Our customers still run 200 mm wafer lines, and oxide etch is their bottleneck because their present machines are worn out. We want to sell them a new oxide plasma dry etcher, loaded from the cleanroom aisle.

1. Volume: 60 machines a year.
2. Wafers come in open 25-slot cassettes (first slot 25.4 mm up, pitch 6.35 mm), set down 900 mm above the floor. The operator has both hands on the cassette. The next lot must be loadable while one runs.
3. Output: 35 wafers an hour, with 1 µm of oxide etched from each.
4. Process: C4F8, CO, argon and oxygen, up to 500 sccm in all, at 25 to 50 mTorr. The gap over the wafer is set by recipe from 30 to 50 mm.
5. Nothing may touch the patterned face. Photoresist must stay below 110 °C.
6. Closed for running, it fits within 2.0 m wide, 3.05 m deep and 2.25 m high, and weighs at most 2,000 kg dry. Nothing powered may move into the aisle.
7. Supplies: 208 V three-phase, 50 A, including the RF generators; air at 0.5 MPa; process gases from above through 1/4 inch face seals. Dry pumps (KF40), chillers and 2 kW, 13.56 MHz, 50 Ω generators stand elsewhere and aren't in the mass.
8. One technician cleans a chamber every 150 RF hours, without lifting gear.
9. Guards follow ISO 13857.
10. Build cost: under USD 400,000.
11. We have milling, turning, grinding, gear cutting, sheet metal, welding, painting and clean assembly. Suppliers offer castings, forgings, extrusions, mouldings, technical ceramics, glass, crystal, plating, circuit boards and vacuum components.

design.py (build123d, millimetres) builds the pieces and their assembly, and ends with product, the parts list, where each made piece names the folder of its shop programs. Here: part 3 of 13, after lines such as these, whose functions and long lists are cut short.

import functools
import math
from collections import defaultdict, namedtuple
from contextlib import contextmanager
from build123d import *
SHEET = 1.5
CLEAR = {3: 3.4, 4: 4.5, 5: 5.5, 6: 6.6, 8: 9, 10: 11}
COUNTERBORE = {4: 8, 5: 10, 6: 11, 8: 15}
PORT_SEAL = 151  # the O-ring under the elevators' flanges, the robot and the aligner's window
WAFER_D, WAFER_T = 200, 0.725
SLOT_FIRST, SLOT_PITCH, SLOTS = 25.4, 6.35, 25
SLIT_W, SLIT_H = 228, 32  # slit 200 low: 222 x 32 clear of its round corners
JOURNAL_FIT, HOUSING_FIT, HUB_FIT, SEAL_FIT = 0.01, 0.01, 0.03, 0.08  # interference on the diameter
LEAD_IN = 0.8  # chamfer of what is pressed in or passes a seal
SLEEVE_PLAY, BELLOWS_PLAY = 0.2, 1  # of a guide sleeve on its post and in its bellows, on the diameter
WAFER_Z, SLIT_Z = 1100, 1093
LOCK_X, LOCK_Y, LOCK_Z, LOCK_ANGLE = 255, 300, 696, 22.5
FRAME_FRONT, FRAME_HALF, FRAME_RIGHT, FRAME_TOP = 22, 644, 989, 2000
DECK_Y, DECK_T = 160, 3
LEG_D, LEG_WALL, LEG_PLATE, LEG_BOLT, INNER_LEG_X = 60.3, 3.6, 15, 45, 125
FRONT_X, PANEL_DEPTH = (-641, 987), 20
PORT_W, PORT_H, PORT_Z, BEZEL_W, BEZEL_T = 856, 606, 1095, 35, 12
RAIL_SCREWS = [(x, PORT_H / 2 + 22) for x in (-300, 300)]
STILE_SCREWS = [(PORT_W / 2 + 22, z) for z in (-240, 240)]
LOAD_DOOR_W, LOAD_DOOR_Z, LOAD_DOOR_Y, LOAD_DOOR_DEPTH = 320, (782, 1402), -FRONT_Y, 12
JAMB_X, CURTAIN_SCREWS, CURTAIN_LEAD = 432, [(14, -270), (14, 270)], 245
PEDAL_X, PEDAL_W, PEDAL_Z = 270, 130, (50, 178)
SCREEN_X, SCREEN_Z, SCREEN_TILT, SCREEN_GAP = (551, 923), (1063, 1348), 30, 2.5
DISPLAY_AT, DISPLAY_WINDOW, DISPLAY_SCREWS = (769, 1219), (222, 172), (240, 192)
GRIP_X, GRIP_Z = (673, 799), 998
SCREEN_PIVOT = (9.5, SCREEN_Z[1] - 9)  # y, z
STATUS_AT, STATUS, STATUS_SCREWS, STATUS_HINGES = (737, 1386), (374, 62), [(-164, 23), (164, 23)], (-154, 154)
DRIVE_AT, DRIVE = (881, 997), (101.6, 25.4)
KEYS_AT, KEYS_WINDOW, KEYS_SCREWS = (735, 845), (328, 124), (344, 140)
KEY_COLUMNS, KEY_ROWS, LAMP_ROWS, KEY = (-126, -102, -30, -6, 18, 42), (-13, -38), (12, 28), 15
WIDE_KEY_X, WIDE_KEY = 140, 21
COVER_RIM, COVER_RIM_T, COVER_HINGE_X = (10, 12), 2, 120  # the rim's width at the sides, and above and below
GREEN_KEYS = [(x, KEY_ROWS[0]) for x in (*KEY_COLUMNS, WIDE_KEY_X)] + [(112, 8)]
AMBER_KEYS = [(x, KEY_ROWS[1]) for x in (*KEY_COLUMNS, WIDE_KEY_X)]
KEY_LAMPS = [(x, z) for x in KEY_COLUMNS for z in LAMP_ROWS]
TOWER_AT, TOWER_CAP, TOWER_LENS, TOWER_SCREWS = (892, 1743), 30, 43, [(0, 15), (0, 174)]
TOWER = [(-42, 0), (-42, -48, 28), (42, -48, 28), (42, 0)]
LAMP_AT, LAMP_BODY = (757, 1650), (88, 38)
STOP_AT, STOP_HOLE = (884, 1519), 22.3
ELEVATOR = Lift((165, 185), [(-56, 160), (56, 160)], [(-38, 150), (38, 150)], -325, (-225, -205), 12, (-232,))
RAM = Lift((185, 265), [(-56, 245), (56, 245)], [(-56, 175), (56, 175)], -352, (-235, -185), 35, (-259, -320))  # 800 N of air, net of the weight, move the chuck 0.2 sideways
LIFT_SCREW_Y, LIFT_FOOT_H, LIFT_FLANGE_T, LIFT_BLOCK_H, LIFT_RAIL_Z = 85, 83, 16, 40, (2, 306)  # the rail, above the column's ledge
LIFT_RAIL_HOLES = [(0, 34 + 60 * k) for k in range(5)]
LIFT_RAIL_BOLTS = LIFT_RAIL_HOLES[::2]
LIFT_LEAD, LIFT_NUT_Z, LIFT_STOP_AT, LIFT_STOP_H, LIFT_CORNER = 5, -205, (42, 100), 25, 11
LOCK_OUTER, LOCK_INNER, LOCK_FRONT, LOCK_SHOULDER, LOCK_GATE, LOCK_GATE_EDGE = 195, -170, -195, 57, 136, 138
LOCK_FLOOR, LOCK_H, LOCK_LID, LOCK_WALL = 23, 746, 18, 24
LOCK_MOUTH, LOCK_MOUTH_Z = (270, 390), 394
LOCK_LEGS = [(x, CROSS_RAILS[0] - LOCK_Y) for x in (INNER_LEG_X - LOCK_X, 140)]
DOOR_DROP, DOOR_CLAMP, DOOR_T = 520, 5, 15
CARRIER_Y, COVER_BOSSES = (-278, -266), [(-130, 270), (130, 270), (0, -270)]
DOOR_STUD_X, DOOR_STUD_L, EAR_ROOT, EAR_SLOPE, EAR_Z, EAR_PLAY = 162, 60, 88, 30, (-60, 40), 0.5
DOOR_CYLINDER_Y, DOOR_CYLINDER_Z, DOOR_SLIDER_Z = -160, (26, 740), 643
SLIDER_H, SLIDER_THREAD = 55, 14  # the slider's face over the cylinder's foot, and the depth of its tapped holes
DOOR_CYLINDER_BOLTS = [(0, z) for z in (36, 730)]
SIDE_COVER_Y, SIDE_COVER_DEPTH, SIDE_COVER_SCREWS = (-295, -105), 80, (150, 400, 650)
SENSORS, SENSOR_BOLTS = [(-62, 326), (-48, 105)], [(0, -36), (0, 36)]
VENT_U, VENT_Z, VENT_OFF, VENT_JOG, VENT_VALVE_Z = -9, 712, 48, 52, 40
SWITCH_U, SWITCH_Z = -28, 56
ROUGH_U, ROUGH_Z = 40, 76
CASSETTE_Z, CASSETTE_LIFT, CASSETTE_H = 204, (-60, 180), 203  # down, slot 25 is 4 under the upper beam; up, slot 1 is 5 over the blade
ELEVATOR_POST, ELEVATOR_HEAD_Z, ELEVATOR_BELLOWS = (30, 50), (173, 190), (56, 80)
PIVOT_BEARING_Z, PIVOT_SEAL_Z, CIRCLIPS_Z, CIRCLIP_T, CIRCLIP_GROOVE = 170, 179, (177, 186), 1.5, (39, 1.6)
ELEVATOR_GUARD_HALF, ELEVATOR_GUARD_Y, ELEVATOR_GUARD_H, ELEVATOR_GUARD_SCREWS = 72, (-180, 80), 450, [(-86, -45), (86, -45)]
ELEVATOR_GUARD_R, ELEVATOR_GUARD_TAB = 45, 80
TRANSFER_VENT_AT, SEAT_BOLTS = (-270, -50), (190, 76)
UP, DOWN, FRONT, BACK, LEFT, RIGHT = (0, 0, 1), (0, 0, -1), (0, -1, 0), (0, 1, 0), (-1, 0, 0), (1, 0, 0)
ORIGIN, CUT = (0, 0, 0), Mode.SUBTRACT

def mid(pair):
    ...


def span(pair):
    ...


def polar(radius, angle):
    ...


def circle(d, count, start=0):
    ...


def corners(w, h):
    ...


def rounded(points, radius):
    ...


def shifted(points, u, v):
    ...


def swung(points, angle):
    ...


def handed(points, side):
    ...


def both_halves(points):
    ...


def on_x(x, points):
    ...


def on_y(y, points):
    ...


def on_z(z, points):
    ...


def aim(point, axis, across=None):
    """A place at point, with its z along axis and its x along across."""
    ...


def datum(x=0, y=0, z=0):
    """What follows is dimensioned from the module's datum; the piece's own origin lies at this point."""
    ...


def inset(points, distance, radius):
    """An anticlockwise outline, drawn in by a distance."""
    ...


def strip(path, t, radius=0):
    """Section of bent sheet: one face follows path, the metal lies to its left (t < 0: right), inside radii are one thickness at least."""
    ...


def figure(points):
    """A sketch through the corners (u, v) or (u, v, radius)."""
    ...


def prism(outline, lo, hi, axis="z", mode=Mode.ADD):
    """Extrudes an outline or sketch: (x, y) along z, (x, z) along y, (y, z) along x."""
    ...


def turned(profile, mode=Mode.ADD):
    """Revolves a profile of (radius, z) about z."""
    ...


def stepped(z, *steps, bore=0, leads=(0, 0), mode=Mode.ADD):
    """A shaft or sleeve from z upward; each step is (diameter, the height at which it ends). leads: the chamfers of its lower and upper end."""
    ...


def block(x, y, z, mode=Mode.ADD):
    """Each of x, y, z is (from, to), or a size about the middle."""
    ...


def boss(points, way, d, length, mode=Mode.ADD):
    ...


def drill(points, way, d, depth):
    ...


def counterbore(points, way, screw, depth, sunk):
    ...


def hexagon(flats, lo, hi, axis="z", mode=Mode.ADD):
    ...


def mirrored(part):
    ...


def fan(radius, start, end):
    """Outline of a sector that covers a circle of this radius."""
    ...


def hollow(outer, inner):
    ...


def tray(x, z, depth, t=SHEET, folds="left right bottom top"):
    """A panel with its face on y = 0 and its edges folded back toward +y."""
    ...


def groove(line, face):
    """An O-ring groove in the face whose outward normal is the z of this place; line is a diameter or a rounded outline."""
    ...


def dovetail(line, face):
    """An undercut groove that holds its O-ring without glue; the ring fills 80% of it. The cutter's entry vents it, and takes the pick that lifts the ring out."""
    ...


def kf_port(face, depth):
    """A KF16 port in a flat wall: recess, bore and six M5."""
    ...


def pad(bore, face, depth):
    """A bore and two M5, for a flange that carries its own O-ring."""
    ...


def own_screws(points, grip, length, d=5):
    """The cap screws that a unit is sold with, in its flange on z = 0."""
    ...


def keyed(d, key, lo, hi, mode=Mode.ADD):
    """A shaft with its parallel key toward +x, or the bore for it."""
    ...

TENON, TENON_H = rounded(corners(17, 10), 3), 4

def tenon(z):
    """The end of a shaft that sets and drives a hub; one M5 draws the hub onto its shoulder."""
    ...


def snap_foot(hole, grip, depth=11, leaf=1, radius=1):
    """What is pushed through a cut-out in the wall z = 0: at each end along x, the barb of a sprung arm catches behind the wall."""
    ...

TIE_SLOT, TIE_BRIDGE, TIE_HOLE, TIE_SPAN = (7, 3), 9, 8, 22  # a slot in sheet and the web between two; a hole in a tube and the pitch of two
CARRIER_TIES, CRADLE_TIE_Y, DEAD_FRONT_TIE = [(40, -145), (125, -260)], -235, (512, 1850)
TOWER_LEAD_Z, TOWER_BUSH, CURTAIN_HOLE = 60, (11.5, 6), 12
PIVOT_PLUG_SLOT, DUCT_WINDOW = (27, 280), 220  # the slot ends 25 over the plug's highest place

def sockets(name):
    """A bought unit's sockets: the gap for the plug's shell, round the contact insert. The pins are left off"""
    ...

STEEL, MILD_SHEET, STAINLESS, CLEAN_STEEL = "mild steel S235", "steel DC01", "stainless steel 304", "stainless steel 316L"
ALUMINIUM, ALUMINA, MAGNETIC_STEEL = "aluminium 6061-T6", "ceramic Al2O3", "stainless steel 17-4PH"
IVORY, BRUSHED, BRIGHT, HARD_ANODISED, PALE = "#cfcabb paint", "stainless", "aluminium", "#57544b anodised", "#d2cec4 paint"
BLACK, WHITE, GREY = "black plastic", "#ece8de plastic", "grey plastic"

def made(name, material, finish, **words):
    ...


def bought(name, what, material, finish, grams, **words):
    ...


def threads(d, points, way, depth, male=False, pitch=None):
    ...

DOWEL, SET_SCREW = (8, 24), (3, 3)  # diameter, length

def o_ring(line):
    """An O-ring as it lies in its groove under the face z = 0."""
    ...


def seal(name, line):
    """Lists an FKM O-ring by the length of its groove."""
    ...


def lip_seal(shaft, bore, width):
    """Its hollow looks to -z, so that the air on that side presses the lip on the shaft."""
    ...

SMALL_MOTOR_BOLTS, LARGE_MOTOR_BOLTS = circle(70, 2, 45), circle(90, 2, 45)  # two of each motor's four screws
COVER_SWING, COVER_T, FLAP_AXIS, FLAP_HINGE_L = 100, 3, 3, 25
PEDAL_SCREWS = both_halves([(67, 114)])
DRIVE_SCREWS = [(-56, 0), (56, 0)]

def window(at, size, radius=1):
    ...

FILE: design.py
def port_bezel(quarter, screws):
    """One mitred side of the frame round the load port."""
    with BuildPart() as side:
        prism(inset(corners(PORT_W, PORT_H), -BEZEL_W, 16), -BEZEL_T, 0, "y")
        fillet(side.faces().sort_by(Axis.Y)[0].edges(), 8)
        block(PORT_W, 2 * BEZEL_T, PORT_H, CUT)
        inner, outer = corners(PORT_W, PORT_H), inset(corners(PORT_W, PORT_H), -2 * BEZEL_W, 0)
        prism([inner[quarter], outer[quarter], outer[quarter + 1], inner[quarter + 1]], -BEZEL_T, 0, "y", Mode.INTERSECT)
        drill(on_y(0, screws), FRONT, 4, 9)
    return side.part


@made("Bezel rail", ALUMINIUM, PALE)
def make_bezel_rail():
    return port_bezel(2, RAIL_SCREWS)


@made("Bezel stile", ALUMINIUM, PALE)
def make_bezel_stile():
    return port_bezel(1, STILE_SCREWS)


CENTRE_HALF = LOCK_X - LOAD_DOOR_W / 2 - 3
REVEAL_H = span(LOAD_DOOR_Z) + 4


@made("Port reveal", STAINLESS, BRUSHED)
def make_port_reveal():
    """The sill, with the right jamb folded up from it; the other half of the reveal is the same, turned over."""
    sill, edge, rear = -REVEAL_H / 2, LOAD_DOOR_Y - 3, LOAD_DOOR_Y + LOAD_DOOR_DEPTH
    with BuildPart() as reveal:
        prism(strip([(-JAMB_X - SHEET, sill), (JAMB_X, sill), (JAMB_X, -sill)], -SHEET), SHEET, edge, "y")
        block(2 * CENTRE_HALF, (SHEET, rear), (sill - SHEET, sill))
        prism(strip([(JAMB_X, SHEET), (JAMB_X, LOAD_DOOR_Y), (LOCK_X + LOAD_DOOR_W / 2 + 3, LOAD_DOOR_Y)], -SHEET), sill + 2 * SHEET, -sill)
        drill(on_x(JAMB_X, CURTAIN_SCREWS), RIGHT, CLEAR[4], SHEET)
        drill([(JAMB_X, 14, side * CURTAIN_LEAD) for side in (1, -1)], RIGHT, CURTAIN_HOLE, SHEET)
    return reveal.part


@made("Centre post", STAINLESS, BRUSHED)
def make_centre_post():
    with BuildPart() as post:
        tray((-CENTRE_HALF, CENTRE_HALF), (-REVEAL_H / 2, REVEAL_H / 2), LOAD_DOOR_DEPTH, folds="left right")
    return post.part


@bought("Light curtain", "slim safety light curtain 600 high, 20 mm pitch, 24 V", "aluminium", BRIGHT, 190, threads=threads(4, on_x(0, CURTAIN_SCREWS), LEFT, 7))
def make_light_curtain():
    with BuildPart() as bar:
        block((-8, 0), (5, 23), 600)
        drill(on_x(0, CURTAIN_SCREWS), LEFT, 4, 7)
        drill([(-8, 14, 20 * k) for k in range(-14, 15)], RIGHT, 7, 0.6)
        sockets("Light curtain")
    return bar.part


def bezel(opening, width, radius, screws, screw):
    with BuildPart() as frame:
        prism(inset(corners(*opening), -width, radius), -BEZEL_T, 0, "y")
        fillet(frame.faces().sort_by(Axis.Y)[0].edges(), min(8, width / 2))
        prism(rounded(corners(*opening), 3), -BEZEL_T, 0, "y", CUT)
        drill(on_y(0, screws), FRONT, screw, 9)
    return frame.part


@made("Screen bezel", ALUMINIUM, PALE)
def make_screen_bezel():
    return bezel(DISPLAY_WINDOW, 22, 18, corners(*DISPLAY_SCREWS), 4)


@made("Key bezel", ALUMINIUM, PALE)
def make_key_bezel():
    return bezel(KEYS_WINDOW, 21, 22, corners(*KEYS_SCREWS), 4)


@made("Drive bezel", ALUMINIUM, PALE)
def make_drive_bezel():
    return bezel((103, 26), 10, 10, DRIVE_SCREWS, 3)


PEN_AT, GRIP_SCREWS = (912, 1135), [(-35, 9), (35, 9)]


@made("Screen panel", STAINLESS, BRUSHED)
def make_screen_panel():
    with BuildPart() as panel, datum(SCREEN_X[0], 0, SCREEN_Z[0]):
        tray(SCREEN_X, SCREEN_Z, 15)
        window(DISPLAY_AT, DISPLAY_WINDOW)
        drill(on_y(0, shifted(corners(*DISPLAY_SCREWS), *DISPLAY_AT)), BACK, CLEAR[4], SHEET)
        drill(on_z(SCREEN_Z[0], shifted(GRIP_SCREWS, mid(GRIP_X), 0)), UP, CLEAR[3], SHEET)
    return panel.part


@made("Screen stay", STAINLESS, BRUSHED)
def make_screen_stay():
    """Origin on the hinges' axis. Its hook meets the back of the front panel when the screen is tilted out."""
    face, sill = SHEET - SCREEN_PIVOT[0], SCREEN_PIVOT[1] - SCREEN_Z[0] + SCREEN_GAP
    hook = swung([(face, 8 - sill), (face, -sill - 10), (face + 14, -sill - 10, 3), (face + 14, 40 - sill, 3)], SCREEN_TILT)
    with BuildPart() as stay:
        prism([(face + SHEET, 40 - sill), (face + SHEET, 8 - sill), *hook], 0, SHEET, "x")
    return stay.part


@made("Screen grip", ALUMINIUM, BRIGHT)
def make_screen_grip():
    with BuildPart() as grip:
        prism([(-2, 0), (-2, -32), (2, -32), (2, -8), (14, -8), (14, 0)], -47, 47, "x")
        drill(on_z(0, GRIP_SCREWS), DOWN, 3, 8)
    return grip.part


@made("Grip recess", STAINLESS, BRUSHED)
def make_grip_recess():
    with BuildPart() as cup:
        tray((-span(GRIP_X) / 2 - SHEET, span(GRIP_X) / 2 + SHEET), (-SHEET, SCREEN_Z[0] - GRIP_Z - 3), PANEL_DEPTH, folds="left right bottom")
    return cup.part


@bought("Touch screen", "open-frame touch monitor 10.4 inch, 24 V 15 W, with its screws", "glass and steel", "#3c4044 plastic", 1400,
        threads=threads(4, on_y(0, corners(*DISPLAY_SCREWS)), FRONT, 8, True))
def make_touch_screen():
    with BuildPart() as screen:
        block(250, (0, 2), 202)
        block(228, (0, 32), 178)
        block(DISPLAY_WINDOW[0] - 6, (-4, 0), DISPLAY_WINDOW[1] - 6)
        with Locations(aim(ORIGIN, BACK, RIGHT)):
            own_screws(corners(*DISPLAY_SCREWS), 2, 10, 4)
        sockets("Touch screen")
    return screen.part


@bought("Pen holder", "self-adhesive stylus holder", "ABS", WHITE, 7)
def make_pen_holder():
    with BuildPart() as holder:
        prism([(-8, 0), (-8, -18, 7), (8, -18, 7), (8, 0)], 0, 54)
        drill([(0, -10, 4)], UP, 10.4, 50)
    return holder.part


@bought("Stylus", "tethered touch stylus 10 x 125", "ABS", BLACK, 10)
def make_stylus():
    with BuildPart() as pen:
        turned([(0, 0), (2, 0), (5, 12), (5, 125, 2), (0, 125)])
    return pen.part


@made("Status window", "acrylic", "#1c1214 plastic")
def make_status_window():
    """A smoked flap, hinged along its lower edge and screwed shut at the top."""
    with BuildPart() as pane:
        prism(rounded(corners(*STATUS), 1), 0, COVER_T, "y")
        drill(on_y(0, STATUS_SCREWS), BACK, CLEAR[4], COVER_T)
    return pane.part


@bought("Status display", "LED dot-matrix display, 20 characters, 24 V 6 W, serial, with adhesive gasket", "steel and electronics", BLACK, 420,
        threads=threads(4, on_y(-SHEET - 1, STATUS_SCREWS), BACK, 8.5))
def make_status_display():
    with BuildPart() as display:
        block(304, (0, 18), 48)
        block(344, (0, 6), (14, 30))
        boss(on_y(0, STATUS_SCREWS), FRONT, 9, SHEET + 1)  # through the panel; the flap shuts on them
        drill(on_y(6, STATUS_SCREWS), FRONT, 4, 8.5)
        with Locations(*[(14 * (k - 9.5), 0, 0) for k in range(20)]):
            block(12.7, (-1, 0), 30)
        sockets("Status display")
    return display.part


DRIVE_FEET = [(-47, 35), (47, 35)]


@bought("Disk drive", "3.5 inch disk drive, USB, 5 V", "steel and plastics", "#a79f86 plastic", 420, threads=threads(3, on_z(-DRIVE[1] / 2, DRIVE_FEET), UP, 6))
def make_disk_drive():
    with BuildPart() as drive:
        block(DRIVE[0], (0, 145), DRIVE[1])
        block(91, (0, 20), (1, 5), CUT)
        block(34, (0, 4), (-3, 9), CUT)
        block((24, 38), (-3, 0), (-9, -4))  # eject button
        drill(on_z(-DRIVE[1] / 2, DRIVE_FEET), UP, 3, 6)
        sockets("Disk drive")
    return drive.part


@made("Drive bracket", STAINLESS, BRUSHED)
def make_drive_bracket():
    with BuildPart() as bracket:
        prism(strip([(SHEET, -25), (SHEET, 0), (110, 0)], -SHEET), -54, 54, "x")
        drill(on_z(0, DRIVE_FEET), DOWN, CLEAR[3], SHEET)
    return bracket.part


def key_outline(at, wider, radius):
    return shifted(rounded(corners((WIDE_KEY if at[0] == WIDE_KEY_X else KEY) + wider, KEY + wider), radius), *at)


@made("Key plate", "aluminium 5052-H32", "#aaa79c paint")
def make_key_plate():
    with BuildPart() as plate:
        prism(inset(corners(*KEYS_SCREWS), -7, 3), 0, 2, "y")
        for at in GREEN_KEYS + AMBER_KEYS:
            prism(key_outline(at, 0.6, 1.5), 0, 2, "y", CUT)
        drill(on_y(0, KEY_LAMPS), BACK, 6, 2)
        drill(on_y(0, corners(*KEYS_SCREWS)), BACK, CLEAR[4], 2)
    return plate.part


def key_mat(keys):
    """Its web lies behind the plate, on y = 0. Each key floats on a thinner skin, over a switch on the board."""
    row = [x for x, z in keys if z == keys[0][1]]
    with BuildPart() as mat:
        block((min(row), max(row)), (0, 1.5), (keys[0][1] - 12, keys[0][1] + 12))
        for at in keys:
            prism(key_outline(at, 9, 2), 0, 1.5, "y")
            prism(key_outline(at, 5, 3), 0, 0.7, "y", CUT)
            add(extrude(Plane.XZ.offset(-0.7) * figure(key_outline(at, 0, 1.5)), amount=9.7, dir=FRONT, taper=1, mode=Mode.PRIVATE))
    return mat.part


@made("Green key mat", "silicone", "#6f9a5c plastic")
def make_green_key_mat():
    return key_mat(GREEN_KEYS)


@made("Amber key mat", "silicone", "#a0662c plastic")
def make_amber_key_mat():
    return key_mat(AMBER_KEYS)


KEY_BOARD, KEY_BOARD_T, KEY_BOARD_Y, KEY_BOARD_SCREWS, KEY_PLUG_X = (316, 112), 1.6, 7, [(-66, -25), (90, -25)], 90
KEY_CASE_T, KEY_CASE_GRIP = 16, 11


@made("Key board", "FR4", "green plastic")
def make_key_board():
    with BuildPart() as board:
        prism(rounded(corners(*KEY_BOARD), 5), 0, KEY_BOARD_T)
        drill(on_z(0, KEY_BOARD_SCREWS), UP, 3.2, KEY_BOARD_T)
    return board.part


@made("Key board case", "acetal (POM)", BLACK)
def make_key_board_case():
    """Its floor bears the board under every key."""
    floor = KEY_BOARD_Y + KEY_BOARD_T
    with BuildPart() as case:
        prism(inset(corners(*KEYS_SCREWS), -7, 3), 0, KEY_CASE_T, "y")
        prism(inset(corners(*KEY_BOARD), -1, 6), 0, floor, "y", CUT)
        block((KEY_PLUG_X - 10, KEY_PLUG_X + 10), (0, floor), (0, KEYS_SCREWS[1]), CUT)  # for the plug
        counterbore(on_y(KEY_CASE_T, corners(*KEYS_SCREWS)), FRONT, 4, KEY_CASE_T, KEY_CASE_T - KEY_CASE_GRIP)
        drill(on_y(floor, KEY_BOARD_SCREWS), BACK, 3, KEY_CASE_T)
    return case.part


@made("Lamp guide", "acrylic", "#6a2a1c plastic")
def make_lamp_guide():
    """Leads the light of the board's lamps through the plate."""
    with BuildPart() as guide:
        block((KEY_COLUMNS[0] - 8, KEY_COLUMNS[-1] + 8), (0, 2), (LAMP_ROWS[0] - 7, LAMP_ROWS[1] + 7))
        boss(on_y(0, KEY_LAMPS), FRONT, 5.8, 4)
    return guide.part


KEY_COVER = (KEYS_WINDOW[0] - 4, KEYS_WINDOW[1] - 4)


@made("Key cover", "acrylic", "clear")
def make_key_cover():
    with BuildPart() as cover:
        prism(rounded(corners(*KEY_COVER), 3), 0, COVER_T, "y")
        prism(shifted(rounded(corners(84, 64), 6), 6, KEYS_WINDOW[1] / 2), 0, COVER_T, "y", CUT)  # a finger reaches behind the rim here
    return cover.part


@made("Key cover rim", "aluminium 5052-H32", "#e6e2d8 paint")
def make_key_cover_rim():
    (w, h), (side, top) = KEY_COVER, COVER_RIM
    with BuildPart() as rim:
        prism(hollow(rounded(corners(w, h), 3), rounded(corners(w - 2 * side, h - 2 * top), 5)), -COVER_RIM_T, 0, "y")
        with Locations(*on_y(0, both_halves([(COVER_HINGE_X, -h / 2)]))):
            prism(rounded(corners(2 * FLAP_HINGE_L + 4, 7), 1), -COVER_RIM_T, 0, "y", CUT)  # for the hinges' knuckles
    return rim.part


SIGNAL_TOWER = "wall-mounted signal tower, red, amber and green, 24 V"


@bought("Tower body", SIGNAL_TOWER, "ABS", WHITE, 220, threads=threads(4, on_y(0, TOWER_SCREWS), FRONT, 9))
def make_tower_body():
    with BuildPart() as body:
        prism(TOWER, 0, 2 * TOWER_CAP + 3 * TOWER_LENS)
        block(100, (-60, -4), (TOWER_CAP, TOWER_CAP + 3 * TOWER_LENS), CUT)
        drill(on_y(0, TOWER_SCREWS), FRONT, 4, 9)
        boss([(0, 0, TOWER_LEAD_Z)], BACK, *TOWER_BUSH)  # reaches through the panel
        sockets("Tower body")
    return body.part


def tower_lens():
    with BuildPart() as lens:
        prism(TOWER, 0, TOWER_LENS)
        block(100, (-4, 0), (0, TOWER_LENS), CUT)
        flutes = shifted([polar(28.6, -angle) for angle in range(0, 91, 18)], 14, -20) + [(4.7, -48.6)]
        drill(on_z(0, both_halves(flutes)), UP, 2.4, TOWER_LENS)
    return lens.part


@bought("Red lens", SIGNAL_TOWER, "PC", "#9c1422 plastic", 40)
def make_red_lens():
    return tower_lens()


@bought("Amber lens", SIGNAL_TOWER, "PC", "#d07a10 plastic", 40)
def make_amber_lens():
    return tower_lens()


@bought("Green lens", SIGNAL_TOWER, "PC", "#08683c plastic", 40)
def make_green_lens():
    return tower_lens()


WARNING_LAMP = "rectangular warning lamp 98 x 47, red, 24 V"


@bought("Warning lamp", WARNING_LAMP, "PA6", BLACK, 60)
def make_warning_lamp():
    with BuildPart() as lamp:
        block(98, (-6, 0), 47)
        with Locations(aim(ORIGIN, FRONT, RIGHT)):
            snap_foot(LAMP_BODY, SHEET, 35, 2)
        block(LAMP_BODY[0], (-6, -3), LAMP_BODY[1], CUT)
    return lamp.part


@bought("Warning lens", WARNING_LAMP, "PC", "#e0404c plastic", 14)
def make_warning_lens():
    with BuildPart() as lens:
        block(LAMP_BODY[0], (-7, -3), LAMP_BODY[1])
    return lens.part


@bought("Stop legend", "legend plate 114 x 130, yellow, hole 22", "ABS", "#f0c010 plastic", 15)
def make_stop_legend():
    with BuildPart() as plate:
        prism(shifted(rounded(corners(114, 130), 5), 0, 6), -1, 0, "y")
        drill([ORIGIN], FRONT, STOP_HOLE, 1)
    return plate.part

@bought("Name plate", "self-adhesive sign blank 195 x 76", "acrylic", WHITE, 35)
def make_name_plate():
    with BuildPart() as plate:
        block(195, (-2, 0), 76)
    return plate.part


@bought("Alarm sounder", "alarm loudspeaker and buzzer unit, 24 V 3 W, with adhesive gasket", "ABS", BLACK, 180)
def make_alarm_sounder():
    with BuildPart() as sounder:
        prism(rounded(corners(84, 156), 4), 0, 24, "y")
        prism(rounded(corners(68, 140), 2), 0, 3, "y", CUT)
        sockets("Alarm sounder")
    return sounder.part


PEDAL_Y, PEDAL_FEET, HOOD_W = 66, [(-40, -52), (40, -52)], 156


def pedal_tray(side):
    with BuildPart() as sheet, datum(z=PEDAL_Z[0]):
        prism(strip([(0, PEDAL_Z[0]), (DECK_Y, PEDAL_Z[0]), (DECK_Y, 130)], 3), -HOOD_W / 2, HOOD_W / 2, "x")
        block((side * PEDAL_W / 2, side * HOOD_W), (0, FRAME_FRONT), PEDAL_Z, CUT)
        prism(handed([(0, 0), (-105, 0, 6), (-105, 40, 6), (0, 40)], side), PEDAL_Z[0], PEDAL_Z[0] + 3)
        drill(on_y(DECK_Y, PEDAL_SCREWS), FRONT, CLEAR[5], 3)
        drill(on_z(PEDAL_Z[0], shifted(PEDAL_FEET, 0, PEDAL_Y)), UP, 4, 3)
    return sheet.part


@made("Left pedal tray", STAINLESS, BRUSHED)
def make_left_pedal_tray():
    return pedal_tray(-1)


@made("Right pedal tray", STAINLESS, BRUSHED)
def make_right_pedal_tray():
    return pedal_tray(1)


@made("Pedal hood", STAINLESS, BRUSHED)
def make_pedal_hood():
    """Its sides brace the tray against the rear flange, for someone who stands on the pedal."""
    with BuildPart() as hood:
        prism(strip(both_halves([(HOOD_W / 2, 0), (HOOD_W / 2, span(PEDAL_Z))]), SHEET), FRAME_FRONT, DECK_Y - 3, "y")
        prism([(DECK_Y - 8, 0), (DECK_Y, 0), (DECK_Y, 8)], -HOOD_W, HOOD_W, "x", CUT)  # clears the tray's bend
    return hood.part


FOOT_SWITCH, PEDAL_PIVOT, PEDAL_SWING = "foot switch, momentary, spring return, 24 V, base 100 x 122", (0, 38, 22), 4.5


@bought("Foot switch", FOOT_SWITCH, "steel", "#27301f paint", 260)
def make_foot_switch():
    with BuildPart() as base:
        prism(rounded(corners(100, 122), 6), 0, 3)
        block(56, (-35, 42), (0, 19))
        block(56, (-41, 0), (17, 19))  # holds the pedal's lip
        block(50, (34, 42), (0, 25))
        block(65, (-45, -42), (0, 8.5))  # the pedal's stop
        boss([(-32, *PEDAL_PIVOT[1:])], RIGHT, 4, 64)
        drill(on_z(0, PEDAL_FEET), UP, CLEAR[4], 3)
    return base.part


@bought("Pedal", FOOT_SWITCH, "steel", "#3a4230 paint", 60)
def make_pedal():
    with BuildPart() as pedal:
        prism(rounded(corners(65, 90), 5), 15, 29)
        block(60, (-42.5, 45), (15, 26), CUT)
        block(56, (-43, -37), (15, 17))
        with Locations(*[(0, 7 * k - 12, 0) for k in range(-3, 5)]):
            block(51, 2.5, (29, 30))
        drill([(-33, *PEDAL_PIVOT[1:])], RIGHT, 4.1, 66)
    return pedal.part


# ---------------------------------------------------------------- lift

DOWEL_SEAT, DOWEL_SLIP, DOWEL_SUNK = DOWEL[0], DOWEL[0] + 0.02, DOWEL[1] / 2  # reamed in the chamber, and in the column
BLOCK_HOLES, BLOCK_GRIP = [(-17.5, 0), (17.5, 0)], 12
NUT_BOLTS, SUPPORT_BOLTS = circle(38, 2), circle(44, 2, 45)  # two of six, and of four


def block_bolts(lift):
    return [p for z in lift.blocks_z for p in shifted(BLOCK_HOLES, 0, z)]


def column(lift):
    ledge, seat, (front, back) = lift.ledge, lift.ledge - LIFT_FOOT_H, lift.column_y
    with BuildPart() as upright:
        prism([(LIFT_SCREW_Y - 35, seat), (LIFT_SCREW_Y + 35, seat), (LIFT_SCREW_Y + 35, ledge - 30), (back, ledge - 30), (back, 0), (front, 0), (front, ledge), (LIFT_SCREW_Y - 35, ledge)], -40, 40, "x")
        block(140, (front - 27, back), (-LIFT_FLANGE_T, 0))
        drill(on_z(0, lift.bolts), DOWN, CLEAR[10], LIFT_FLANGE_T)
        drill(on_z(0, lift.dowels), DOWN, DOWEL_SLIP, LIFT_FLANGE_T)
        drill(on_y(front, shifted(LIFT_RAIL_BOLTS, 0, ledge)), BACK, 6, 20)
        with Locations((0, LIFT_SCREW_Y, 0)):
            stepped(seat, (50, seat + 64), (36, ledge), mode=CUT)
            drill([(-40, 0, seat + 35)], RIGHT, 36, 80)  # reaches the coupling's clamp screws
            drill(on_z(seat, SMALL_MOTOR_BOLTS), UP, 5, 13)
            drill(on_z(ledge, SUPPORT_BOLTS), DOWN, 4, 13)
    return upright.part


@made("Lift column", ALUMINIUM, BRIGHT)
def make_lift_column():
    return column(ELEVATOR)


@made("Electrode column", ALUMINIUM, BRIGHT)
def make_electrode_column():
    """It is milled from its sides, so its inside corners are round; the one at the rail's foot is relieved."""
    front, r = RAM.column_y[0], LIFT_CORNER
    with BuildPart() as upright:
        add(column(RAM))
        for y, z, way in ((front, -LIFT_FLANGE_T, -1), (LIFT_SCREW_Y + 35, RAM.ledge - 30, 1)):
            prism(shifted(handed([(-1, 1), (r + 1, 1), (r + 1, 0), (0, 0, r), (0, -r - 1), (-1, -r - 1)], way), y, z), -40, 40, "x")
        drill([(-40, front - 7, RAM.ledge + 7)], RIGHT, 2 * r, 80)
    return upright.part


GUARD_HALF, GUARD_BACK = 84, RAM.column_y[1] + 7


@made("Lift guard", STAINLESS, BRUSHED)
def make_lift_guard():
    """It shuts in screw, rail and stops, from the column up to the matching box. Its back on y = 0; two tabs hang on the column's screws."""
    bottom, top = RAM.ledge - LIFT_FOOT_H, -LIFT_FLANGE_T
    with BuildPart() as guard:
        prism(strip(both_halves([(GUARD_HALF, 2 - GUARD_BACK), (GUARD_HALF, 0)]), SHEET, 12), bottom, top - 2 * SHEET)
        prism(strip([(0, bottom), (0, top), (-42, top)], SHEET), -68, 68, "x")
        block(84, (-50, 0), (top - 2 * SHEET, top), CUT)
        drill(on_z(top, shifted(RAM.bolts, 0, -GUARD_BACK)), DOWN, CLEAR[10], SHEET)
    return guard.part


LIFT_GUIDE = f"profile rail 25, {span(LIFT_RAIL_Z)} long, with short carriages, 11 kN each"


@bought("Lift rail", LIFT_GUIDE, "bearing steel", "ground steel", 975)
def make_lift_rail():
    with BuildPart() as rail:
        prism(both_halves([(11.5, 0), (11.5, -8), (9, -10), (9, -14), (11.5, -16), (11.5, -22)]), *LIFT_RAIL_Z)
        counterbore(on_y(-22, LIFT_RAIL_HOLES), BACK, 6, 22, 9)
    return rail.part


@bought("Lift block", LIFT_GUIDE, "bearing steel", "ground steel", 480, threads=threads(6, on_y(-LIFT_BLOCK_H, BLOCK_HOLES), BACK, 14))
def make_lift_block():
    with BuildPart() as runner:
        block(48, (-LIFT_BLOCK_H, -5.5), 60)
        prism(both_halves([(11.55, 0), (11.55, -8), (9.05, -10), (9.05, -14), (11.55, -16), (11.55, -22.05)]), -30, 30, mode=CUT)
        drill(on_y(-LIFT_BLOCK_H, BLOCK_HOLES), BACK, 6, 14)
    return runner.part


BALL_SCREW, BALL_SCREW_L, SUPPORT = "ball screw and nut 16 x 5, thread 305 long, 13.5 kN", 305, "fixed screw support FK12 with lock nut and two screws M4"


@bought("Ball screw", BALL_SCREW, "bearing steel", "bright steel", 490)
def make_ball_screw():
    with BuildPart() as screw:
        stepped(-51, (10, -36), (12, 0), (16, BALL_SCREW_L))
    return screw.part


@bought("Ball nut", BALL_SCREW, "bearing steel", "grey steel", 220)
def make_ball_nut():
    with BuildPart() as nut:
        stepped(-10, (48, 0), (28, 32), bore=16.2)
        block(48, 40, 100, Mode.INTERSECT)
        counterbore(on_z(-10, [p for turn in (-45, 0, 45) for p in swung(NUT_BOLTS, turn)]), UP, 5, 10, 4)
    return nut.part


@bought("Screw support", SUPPORT, "steel", "blackened steel", 225, threads=threads(4, on_z(0, SUPPORT_BOLTS), DOWN, 10, True))
def make_screw_support():
    with BuildPart() as housing:
        stepped(-17, (36, 0), (54, 10), bore=19.2)
        block(44, 44, 40, Mode.INTERSECT)
        drill(on_z(0, swung(SUPPORT_BOLTS, 90)), UP, CLEAR[4], 10)
        own_screws(SUPPORT_BOLTS, 10, 20, 4)
    return housing.part


@bought("Screw support sleeve", SUPPORT, "bearing steel", "steel", 50)
def make_screw_support_sleeve():
    with BuildPart() as sleeve:
        stepped(-24, (22, -17.1), (19, 10.1), (22, 12), bore=12)
    return sleeve.part


@bought("Coupling", "bellows coupling 10 N m with clamp hubs, 40 x 44, bores 10 and 14 with keyway", "aluminium and stainless steel", BRIGHT, 110)
def make_coupling():
    with BuildPart() as coupling:
        stepped(0, (40, 17), (32, 31), (40, 44), bore=10)
        keyed(14, 5, 0, 18, CUT)
        for z in ((0, 12), (32, 44)):
            block((-20, 0), 1.5, z, CUT)
            boss([(-13, -1, mid(z))], BACK, 4, 2)  # clamp screw
            drill([(-13, 6, mid(z))], BACK, 7.5, 14)
    return coupling.part


@bought("Lift stop", f"stop bolt M6, {LIFT_STOP_H} high, with buffer", STAINLESS, BRUSHED, 23, threads=threads(6, [ORIGIN], DOWN, 10, True))
def make_lift_stop():
    with BuildPart() as bolt:
        stepped(-10, (6, 0), (9, LIFT_STOP_H))
        hexagon(10, 0, LIFT_STOP_H - 4)
    return bolt.part


def carriage(lift, front, drop=0, corner=0):
    """The angle that joins guide blocks, ball nut and post. Its leg is the lower stop: after the drop it lands on the column's ledge."""
    (bottom, top), face, foot = lift.carriage_z, lift.column_y[0] - LIFT_BLOCK_H, lift.ledge + drop
    prism([(front, top), (front, bottom), (face - lift.leg_t, bottom, corner), (face - lift.leg_t, foot), (face, foot), (face, top)], -65, 65, "x")
    drill(on_y(face, block_bolts(lift)), FRONT, CLEAR[6], BLOCK_GRIP)
    if lift.leg_t > BLOCK_GRIP:
        drill(on_y(face - lift.leg_t, block_bolts(lift)), BACK, COUNTERBORE[6], lift.leg_t - BLOCK_GRIP)
    drill([(0, LIFT_SCREW_Y, bottom)], UP, 28, top - bottom)
    drill([(*LIFT_STOP_AT, top)], DOWN, 6, 20)
    drill(on_z(LIFT_NUT_Z, shifted(NUT_BOLTS, 0, LIFT_SCREW_Y)), DOWN, 5, 20)


def guide_sleeve(post, bellows, length):
    """The air inside a bellows would bow it onto the steel post. This sleeve keeps it straight over its whole length, and its beads slide on PTFE."""
    with BuildPart() as sleeve:
        stepped(0, (bellows[0] - BELLOWS_PLAY, length - 2), bore=post + SLEEVE_PLAY)
    return sleeve.part


# ---------------------------------------------------------------- cassette lock

GATE_FACE = swung([(LOCK_GATE_EDGE, LOCK_GATE)], LOCK_ANGLE)[0]
LOCK_PLAN = [(LOCK_INNER, LOCK_FRONT), (LOCK_OUTER, LOCK_FRONT), (LOCK_OUTER, LOCK_SHOULDER), GATE_FACE, (LOCK_INNER, GATE_FACE[1] + (LOCK_INNER - GATE_FACE[0]) * math.tan(math.radians(LOCK_ANGLE)))]
LOCK_SEAL, DOOR_SEAL = inset(LOCK_PLAN, LOCK_WALL - 6, 38), inset(corners(*LOCK_MOUTH), -10, 22)
MOUTH, SLIT, SLIT_SEAL = rounded(corners(*LOCK_MOUTH), 12), rounded(corners(SLIT_W, SLIT_H), 6), rounded(corners(240, 104), 14)
ELEVATOR_BOLTS, ELEVATOR_FLANGE_BOLTS = circle(40, 3, 90), circle(98, 3, 90)
CLAMP_BODY, CLAMP_L, CLAMP_ROD, CLAMP_PORTS_Z = 77, 46, 20, (10.5, 31)
CLAMP_GUIDES, CLAMP_GUIDE_D = corners(60, 60)[::2], 8
CLAMP_BOLTS, DOOR_STUDS = handed(CLAMP_GUIDES, -1), on_y(LOCK_FRONT, both_halves([(DOOR_STUD_X, LOCK_MOUTH_Z)]))


def edge_bolts(plan, corner, edge):
    """A screw in each corner of an outline, and one in the middle of each long side."""
    line = inset(plan, edge, 0)
    return [p[:2] for p in inset(plan, corner, 0)] + [(mid((a[0], b[0])), mid((a[1], b[1]))) for a, b in zip(line, line[1:] + line[:1]) if math.dist(a, b) > 200]


LOCK_BOLTS, LOCK_FLOOR_BOLTS = edge_bolts(LOCK_PLAN, 9, 8), inset(LOCK_PLAN, 9, 0)


def flank(side, u, z):
    """A place on the lock's slanted wall: z outward, y up, u from its middle toward the gate."""
    a, b = (Vector(*p) for p in handed(LOCK_PLAN[2:4], side))
    along = (b - a).normalized()
    return aim((a + b) / 2 + along * u + Vector(0, 0, z), along.cross(Vector(UP)) * side, along * side)


def gate_wall(side, u, z):
    """A place on the wall toward the transfer chamber: z outward, y up."""
    return Rot(0, 0, side * LOCK_ANGLE) * aim((side * u, LOCK_GATE, z), BACK, LEFT)


VENT_BRACKET_BOLTS, VENT_VALVE_BOLTS = [(-17, -85), (17, -85)], [(-18, -9), (-18, 9)]


@made("Right lock body", ALUMINIUM, HARD_ANODISED)
def make_right_lock_body():
    with BuildPart() as body, datum(z=LOCK_FLOOR):
        prism(hollow(rounded(LOCK_PLAN, 2), inset(LOCK_PLAN, LOCK_WALL, 32)), LOCK_FLOOR, LOCK_H)
        prism(shifted(MOUTH, 0, LOCK_MOUTH_Z), LOCK_FRONT, LOCK_FRONT + 2 * LOCK_WALL, "y", CUT)
        drill(DOOR_STUDS, BACK, 8, 17)
        groove(LOCK_SEAL, Pos(0, 0, LOCK_H))
        drill(on_z(LOCK_H, LOCK_BOLTS), DOWN, 5, 16)
        drill(on_z(LOCK_FLOOR, LOCK_FLOOR_BOLTS), UP, 5, 16)
        with Locations(gate_wall(1, 0, SLIT_Z - LOCK_Z)):
            prism(SLIT, -2 * LOCK_WALL, 0, mode=CUT)
            drill(on_z(0, corners(*SEAT_BOLTS)), DOWN, 6, 19)
        pad(40, gate_wall(1, ROUGH_U, ROUGH_Z), LOCK_WALL)
        kf_port(flank(1, VENT_U, VENT_Z), LOCK_WALL)
        pad(16, flank(1, SWITCH_U, SWITCH_Z), LOCK_WALL)
        with Locations(flank(1, VENT_U, VENT_Z)):
            drill(on_z(0, VENT_BRACKET_BOLTS), DOWN, 5, 12)
        with Locations(flank(1, VENT_U + VENT_JOG, VENT_VALVE_Z)):
            drill(on_z(0, VENT_VALVE_BOLTS), DOWN, 5, 13)
        drill(on_x(LOCK_OUTER, shifted(DOOR_CYLINDER_BOLTS, DOOR_CYLINDER_Y, 0)), LEFT, 5, 13)
        drill(on_x(LOCK_OUTER, SENSORS), LEFT, 22, LOCK_WALL)
        drill(on_x(LOCK_INNER, SENSORS), RIGHT, 16, LOCK_WALL)  # the receivers
        drill(on_x(LOCK_OUTER, [p for at in SENSORS for p in shifted(SENSOR_BOLTS, *at)]), LEFT, 5, 13)
    return body.part


@made("Left lock body", ALUMINIUM, HARD_ANODISED)
def make_left_lock_body():
    return mirrored(make_right_lock_body())


@made("Lock lid", ALUMINIUM, HARD_ANODISED)
def make_lock_lid():
    """Its two faces are alike: turned over, it fits the left lock."""
    with BuildPart() as lid:
        prism(rounded(LOCK_PLAN, 2), 0, LOCK_LID)
        counterbore(on_z(LOCK_LID, LOCK_BOLTS), DOWN, 5, LOCK_LID, 6)
        drill(on_z(0, LOCK_BOLTS), UP, COUNTERBORE[5], 6)
    return lid.part


@made("Right lock floor", ALUMINIUM, HARD_ANODISED)
def make_right_lock_floor():
    with BuildPart() as floor:
        prism(rounded(LOCK_PLAN, 2), 0, LOCK_FLOOR)
        groove(LOCK_SEAL, Pos(0, 0, LOCK_FLOOR))
        groove(PORT_SEAL, Pos(0, 0, LOCK_FLOOR))
        drill([ORIGIN], UP, ELEVATOR_BELLOWS[0] + 3, LOCK_FLOOR)
        counterbore(on_z(0, ELEVATOR_FLANGE_BOLTS), UP, 5, LOCK_FLOOR, 5)
        counterbore(on_z(0, LOCK_FLOOR_BOLTS), UP, 5, LOCK_FLOOR, 11)
        drill(on_z(0, swung(ELEVATOR.bolts, 180) + shifted(LOCK_LEGS, 0, LEG_BOLT)), UP, 10, 19)
        drill(on_z(0, swung(ELEVATOR.dowels, 180)), UP, DOWEL_SEAT, DOWEL_SUNK + 2)
        drill(on_z(0, ELEVATOR_GUARD_SCREWS), UP, 5, 14)
    return floor.part


@made("Left lock floor", ALUMINIUM, HARD_ANODISED)
def make_left_lock_floor():
    return mirrored(make_right_lock_floor())


@seal("Lock seal", LOCK_SEAL)
def make_lock_seal():
    return o_ring(LOCK_SEAL)


@seal("Port seal", PORT_SEAL)
def make_port_seal():
    return o_ring(PORT_SEAL)


@seal("Door seal", DOOR_SEAL)
def make_door_seal():
    return o_ring(DOOR_SEAL)


@made("Cassette carriage", ALUMINIUM, BRIGHT)
def make_cassette_carriage():
    bottom, top = ELEVATOR.carriage_z
    with BuildPart() as angle, datum(z=top):
        carriage(ELEVATOR, -40, -CASSETTE_LIFT[0])
        stepped(bottom, (50, bottom + 4), (28, top), mode=CUT)
        counterbore(on_z(bottom, swung(ELEVATOR_BOLTS, 180)), UP, 4, top - bottom, 9)
        drill(on_z(bottom, SMALL_MOTOR_BOLTS), UP, 5, 13)
    return angle.part


PIVOT_SEAT, CIRCLIP_GROOVES = 37 - HOUSING_FIT, [(z + CIRCLIP_T - CIRCLIP_GROOVE[1], z + CIRCLIP_T) for z in CIRCLIPS_Z]


@made("Elevator post", STAINLESS, BRUSHED)
def make_elevator_post():
    bottom, (neck, top) = ELEVATOR.carriage_z[1], ELEVATOR_HEAD_Z
    with BuildPart() as post, datum(z=bottom):
        stepped(bottom, (ELEVATOR_POST[1], neck), (84, top), bore=ELEVATOR_POST[0])
        stepped(PIVOT_BEARING_Z, (PIVOT_SEAT, top), leads=(0, LEAD_IN), mode=CUT)
        for low, high in CIRCLIP_GROOVES:
            stepped(low, (CIRCLIP_GROOVE[0], high), mode=CUT)
        drill(on_z(bottom, ELEVATOR_BOLTS), UP, 4, 12)
    return post.part


@made("Elevator bellows", CLEAN_STEEL, BRUSHED)
def make_elevator_bellows():
    with BuildPart() as bellows:
        stepped(0, (ELEVATOR_BELLOWS[1], ELEVATOR_HEAD_Z[0] - LOCK_FLOOR - 12), bore=ELEVATOR_BELLOWS[0])
    return bellows.part


@made("Elevator flange", STAINLESS, BRUSHED)
def make_elevator_flange():
    with BuildPart() as flange:
        stepped(0, (PORT_SEAL + 11, 12), bore=ELEVATOR_BELLOWS[0] + 2)
        drill(on_z(0, ELEVATOR_FLANGE_BOLTS), UP, 5, 10)
    return flange.part


@made("Elevator sleeve", "PTFE", WHITE)
def make_elevator_sleeve():
    return guide_sleeve(ELEVATOR_POST[1], ELEVATOR_BELLOWS, ELEVATOR_HEAD_Z[0] - ELEVATOR.carriage_z[1])


@made("Elevator guard", STAINLESS, BRUSHED)
def make_elevator_guard():
    """It shuts in carriage, screw and stops at both sides and the rear, and is open only toward the interlocked service doors. Two tabs hang it under the lock."""
    half, (front, back) = ELEVATOR_GUARD_HALF, ELEVATOR_GUARD_Y
    with BuildPart() as guard, datum(y=back):
        prism(strip(both_halves([(half, front), (half, back)]), SHEET, ELEVATOR_GUARD_R), -ELEVATOR_GUARD_H, -2 * SHEET)
        for side, (_, y) in zip((-1, 1), ELEVATOR_GUARD_SCREWS):
            prism(handed(strip([(half, -20), (half, -SHEET), (half + 24, -SHEET)], SHEET), side), y - ELEVATOR_GUARD_TAB / 2, y + ELEVATOR_GUARD_TAB / 2, "y")
        drill(on_z(0, ELEVATOR_GUARD_SCREWS), DOWN, CLEAR[5], SHEET)
        with Locations((0, 0, -ELEVATOR_GUARD_H)):  # the pivot motor's plug travels in this slot
            prism(rounded(corners(PIVOT_PLUG_SLOT[0], 2 * PIVOT_PLUG_SLOT[1]), 8), back - 2 * SHEET, back + SHEET, "y", CUT)
    return guard.part


@bought("Circlip", "bore circlip DIN 472 37 x 1.5, groove 39 x 1.6, stainless", "stainless spring steel 301", BRUSHED, 4.5, flexible=True)
def make_circlip():
    """One holds the pivot's bearing, and so its shaft, against the air's 50 N; the other holds the seal against its 59 N."""
    lugs = [polar(16.6, angle) for angle in (-22, 22)]
    with BuildPart() as clip:
        stepped(0, (CIRCLIP_GROOVE[0], CIRCLIP_T), bore=32)
        prism(fan(CIRCLIP_GROOVE[0] / 2, -22, 22), 0, CIRCLIP_T, mode=CUT)
        boss(on_z(0, lugs), UP, 3.8, CIRCLIP_T)
        drill(on_z(0, lugs), UP, 2, CIRCLIP_T)
    return clip.part


@bought("Pivot seal", "rotary vacuum lip seal 25 x 37 x 7, FKM", "rubber FKM", BLACK, 7)
def make_pivot_seal():
    return lip_seal(25, 37, 7)


PIVOT_Z, PIVOT_JOURNAL = (ELEVATOR.carriage_z[0] + 6, CASSETTE_Z - 12), (25 + JOURNAL_FIT, CASSETTE_Z - 12 - PIVOT_BEARING_Z)


@made("Pivot shaft", STAINLESS, BRUSHED)
def make_pivot_shaft():
    """It slides onto the motor's key; bearing and seal go on from the top, over the short journal only."""
    (journal, length), top = PIVOT_JOURNAL, span(PIVOT_Z)
    with BuildPart() as shaft:
        stepped(0, (27, top - length), (journal, top), leads=(LEAD_IN, LEAD_IN))
        keyed(16, 5, 0, 31, CUT)
        tenon(top)
    return shaft.part


CASSETTE_PLAN = both_halves([(78, -96), (112, -45), (112, 60)])


@made("Cassette table", ALUMINIUM, BRIGHT)
def make_cassette_table():
    """Its finger breaks the lower beam 2 before the bottom of the stroke: the datum from which the slots are counted."""
    y, beam = SENSORS[1]
    with BuildPart() as table:
        prism(inset(CASSETTE_PLAN, -5, 8), -12, 3)
        boss([(0, y - 5, 0)], DOWN, 14, CASSETTE_Z + CASSETTE_LIFT[0] - beam + 2)
        prism(inset(CASSETTE_PLAN, -0.3, 3), 0, 3, mode=CUT)
        prism(TENON, -12, TENON_H - 12, mode=CUT)
        counterbore([ORIGIN], DOWN, 5, 12, 5)
    return table.part


SHELF_TOPS = [SLOT_FIRST - WAFER_T / 2 + SLOT_PITCH * k for k in range(SLOTS)]
PICK_LIFT = round(WAFER_Z - LOCK_Z - CASSETTE_Z - SHELF_TOPS[-2] - 0.5, 1)  # the wafer on the blade rides just over its slot


@bought("Cassette", "open wafer cassette 200 mm, 25 slots", "PP", "#d8b468 plastic", 650, prop=True)
def make_cassette():
    comb = [(108, 0), (108, CASSETTE_H), (101.2, CASSETTE_H), *(p for z in SHELF_TOPS[::-1] for p in ((101.2, z), (92, z), (92, z - 1.5), (101.2, z - 4.6))), (101.2, 0)]
    with BuildPart() as cassette:
        for z in (0, CASSETTE_H - 6):
            prism(rounded(CASSETTE_PLAN, 3), z, z + 6)
        for side in (1, -1):
            prism(handed(comb, side), -45, 57, "y")
            block((side * 64, side * 76), (-94, -82), (0, CASSETTE_H))
    return cassette.part


@bought("Wafer", "silicon wafer 200 mm, notched", "crystal silicon", "chrome", 53, prop=True)
def make_wafer():
    with BuildPart() as wafer:
        stepped(0, (WAFER_D, WAFER_T))
        prism(shifted(circle(2, 4), 0, -WAFER_D / 2), 0, WAFER_T, mode=CUT)
    return wafer.part


@made("Vacuum door", ALUMINIUM, HARD_ANODISED)
def make_vacuum_door():
    with BuildPart() as door:
        prism(inset(corners(*LOCK_MOUTH), -18, 25), -DOOR_T, 0)
        dovetail(DOOR_SEAL, Pos())
        drill([(0, 0, -DOOR_T)], UP, 8, 12)
        drill(on_z(-DOOR_T, CLAMP_GUIDES), UP, CLAMP_GUIDE_D, 11)
    return door.part


@bought("Door stud", f"shoulder screw 10 x {DOOR_STUD_L}, M8, ISO 7379, 12.9", "alloy steel 12.9", "blackened steel", 51, threads=threads(8, [(0, 0, -2.8)], DOWN, 10.2, True))
def make_door_stud():
    with BuildPart() as stud:
        stepped(-13, (8, -2.8), (6.25, 0), (10, DOOR_STUD_L), (16, DOOR_STUD_L + 7), leads=(LEAD_IN, LEAD_IN))
        hexagon(5, DOOR_STUD_L + 2.8, DOOR_STUD_L + 7, mode=CUT)
    return stud.part


CLAMP_STROKE = 2 * DOOR_CLAMP  # half of it is left to take up the ears' play and the carrier's spring
CLAMP_CYLINDER = f"compact air cylinder 63 x {CLAMP_STROKE}, body {CLAMP_BODY} square and {CLAMP_L} long, stud M8, guide pins in two of its four fixing holes"
CLAMP_GAP = LOCK_FRONT - DOOR_T - CARRIER_Y[1]  # from the carrier to the shut door

@bought("Clamp cylinder", CLAMP_CYLINDER, "aluminium", BRIGHT, 520, threads=threads(8, on_z(0, CLAMP_BOLTS), UP, 26))
def make_clamp_cylinder():
    """The door rides on the two pins, which keep it square within 0.1 degree."""
    with BuildPart() as body:
        prism(rounded(corners(CLAMP_BODY, CLAMP_BODY), 8), 0, CLAMP_L)
        block(22, (-CLAMP_BODY / 2 - 7, 0), (0, CLAMP_L))  # the ports' rib
        boss(on_z(CLAMP_L, CLAMP_GUIDES), UP, CLAMP_GUIDE_D - 0.08, CLAMP_GAP - CLAMP_L + DOOR_CLAMP)
        stepped(12, (63, 20 + CLAMP_STROKE), (CLAMP_ROD + 0.1, CLAMP_L), mode=CUT)
        drill(on_z(0, CLAMP_BOLTS), UP, 8, 26)
        drill([(0, -CLAMP_BODY / 2 - 7, z) for z in CLAMP_PORTS_Z], BACK, 6, 15)
    return body.part


@bought("Clamp cylinder rod", CLAMP_CYLINDER, STAINLESS, BRUSHED, 280, threads=threads(8, [(0, 0, CLAMP_GAP)], UP, 8, True))
def make_clamp_cylinder_rod():
    """It is turned by its flats until its shoulder is tight on the door."""
    with BuildPart() as rod:
        stepped(12 + DOOR_CLAMP, (62.9, 20 + DOOR_CLAMP), (CLAMP_ROD, CLAMP_GAP - 6), (8, CLAMP_GAP + 8))
        hexagon(17, CLAMP_GAP - 6, CLAMP_GAP)
    return rod.part


DOOR_CYLINDER, SLIDER_X = f"guided rodless air cylinder 25 x {DOOR_DROP} on a base rail with slot nuts and two screws M5, with end lock and reed switches", LOCK_OUTER + SLIDER_H
BASE_RAIL_T, BASE_RAIL_EDGE = 15, SIDE_COVER_Y[1] - SHEET - DOOR_CYLINDER_Y
COVER_NUTS, SPARE_NUTS = (on_y(y, [(BASE_RAIL_T / 2, z) for z in SIDE_COVER_SCREWS]) for y in (BASE_RAIL_EDGE, -BASE_RAIL_EDGE))


SIDE_COVER_H = LOCK_H + 2
TOP_NUTS, SPARE_TOP_NUTS = (on_z(SIDE_COVER_H - SHEET, [(8, -37 * hand), (8, 5 * hand)]) for hand in (1, -1))


@bought("Door cylinder", DOOR_CYLINDER, "aluminium", BRIGHT, 3910,
        threads=threads(4, COVER_NUTS, FRONT, 10) + threads(4, SPARE_NUTS, BACK, 10) + threads(4, TOP_NUTS + SPARE_TOP_NUTS, DOWN, 10) + threads(5, on_x(0, DOOR_CYLINDER_BOLTS), LEFT, 10, True))
def make_door_cylinder():
    with BuildPart() as body, datum(LOCK_OUTER, DOOR_CYLINDER_Y):
        with Locations((LOCK_OUTER, DOOR_CYLINDER_Y, 0)):
            prism([(0, -22), (26, -22), (26, -14), (40, -20), (40, 20), (26, 14), (26, 22), (0, 22)], DOOR_CYLINDER_Z[0] + 20, DOOR_CYLINDER_Z[1] - 20)
            block((0, 10), 44, DOOR_CYLINDER_Z)
            for y in ((22, BASE_RAIL_EDGE), (-BASE_RAIL_EDGE, -22)):
                block((0, BASE_RAIL_T), y, DOOR_CYLINDER_Z)
            drill(COVER_NUTS, FRONT, 4, 10)
            drill(SPARE_NUTS, BACK, 4, 10)
            block((0, 46), 44, (DOOR_CYLINDER_Z[0] + 20, DOOR_SLIDER_Z - DOOR_DROP - 55))  # end caps
            block((0, 46), 44, (DOOR_SLIDER_Z + 55, DOOR_CYLINDER_Z[1] - 20))
            with Locations((38, 0, DOOR_CYLINDER_Z[1] - 20)):  # cushion screw
                hexagon(12, 0, 6)
                stepped(6, (5, 19), (10, 25))
            block((0, 14), (-BASE_RAIL_EDGE, BASE_RAIL_EDGE), (DOOR_CYLINDER_Z[1] - 5, SIDE_COVER_H - SHEET))
            drill(TOP_NUTS + SPARE_TOP_NUTS, DOWN, 4, 10)
            with Locations(aim(ORIGIN, RIGHT, BACK)):
                own_screws(DOOR_CYLINDER_BOLTS, 10, 20)
    return body.part


SLIDER_BOLTS = [(0, -35), (0, 35)]


@bought("Door cylinder slider", DOOR_CYLINDER, "aluminium", BRIGHT, 450, threads=threads(5, on_x(SLIDER_H, SLIDER_BOLTS), LEFT, SLIDER_THREAD))
def make_door_cylinder_slider():
    with BuildPart() as slider:
        prism([(27, -28), (SLIDER_H, -28), (SLIDER_H, 28), (27, 28), (27, 14.5), (40.1, 20.1), (40.1, -20.1), (27, -14.5)], -55, 55)
        drill(on_x(SLIDER_H, SLIDER_BOLTS), LEFT, 5, SLIDER_THREAD)
    return slider.part


@made("Right door carrier", "aluminium 5052-H32", BRIGHT)
def make_right_door_carrier():
    """Its arm is folded back to the cylinder's slider, and set by wide holes. Two joggled ears rise behind the studs' heads, which take the clamp's 1,550 N."""
    arm, (front, back), t = DOOR_SLIDER_Z - LOCK_MOUTH_Z, CARRIER_Y, span(CARRIER_Y)
    ear, (low, high) = LOCK_FRONT - DOOR_STUD_L + EAR_PLAY, EAR_Z
    joggle = [(EAR_ROOT - 20, front), (EAR_ROOT, front), (EAR_ROOT + (ear - front) / math.tan(math.radians(EAR_SLOPE)), ear), (DOOR_STUD_X + 20, ear)]
    with BuildPart() as plate, datum(y=front):
        prism([(-145, -285, 5), (145, -285, 5), (145, arm - 45, 20), (180, arm - 45), (180, arm + 45), (-145, arm + 45, 5)], front, back, "y")
        prism(strip([(180, front), (SLIDER_X + t, front), (SLIDER_X + t, DOOR_CYLINDER_Y + 28)], t, 1.5 * t), arm - 45, arm + 45)
        for side in (1, -1):
            prism(handed([(EAR_ROOT - 14, low - t, 3), (200, low - t), (200, high + t), (EAR_ROOT - 14, high + t, 3)], side), front, back, "y", CUT)
            prism(handed(strip(joggle, t, 1.5 * t), side), low, high)
            prism(handed(shifted(rounded(corners(12, 2 * high), 5), DOOR_STUD_X, high - 7), side), ear, ear + t, "y", CUT)
        drill(on_y(front, COVER_BOSSES), BACK, CLEAR[5], t)
        drill(on_y(front, CLAMP_BOLTS + CLAMP_GUIDES), BACK, CLEAR[8], t)
        drill(on_x(SLIDER_X, shifted(SLIDER_BOLTS, DOOR_CYLINDER_Y, arm)), RIGHT, 6.2, t)
        drill(on_y(front, [(x + side * TIE_SPAN / 2, z) for x, z in CARRIER_TIES for side in SIDES]), BACK, CLEAR[5], t)  # for the ties of the clamp's tubes
    return plate.part


@made("Left door carrier", "aluminium 5052-H32", BRIGHT)
def make_left_door_carrier():
    return mirrored(make_right_door_carrier())
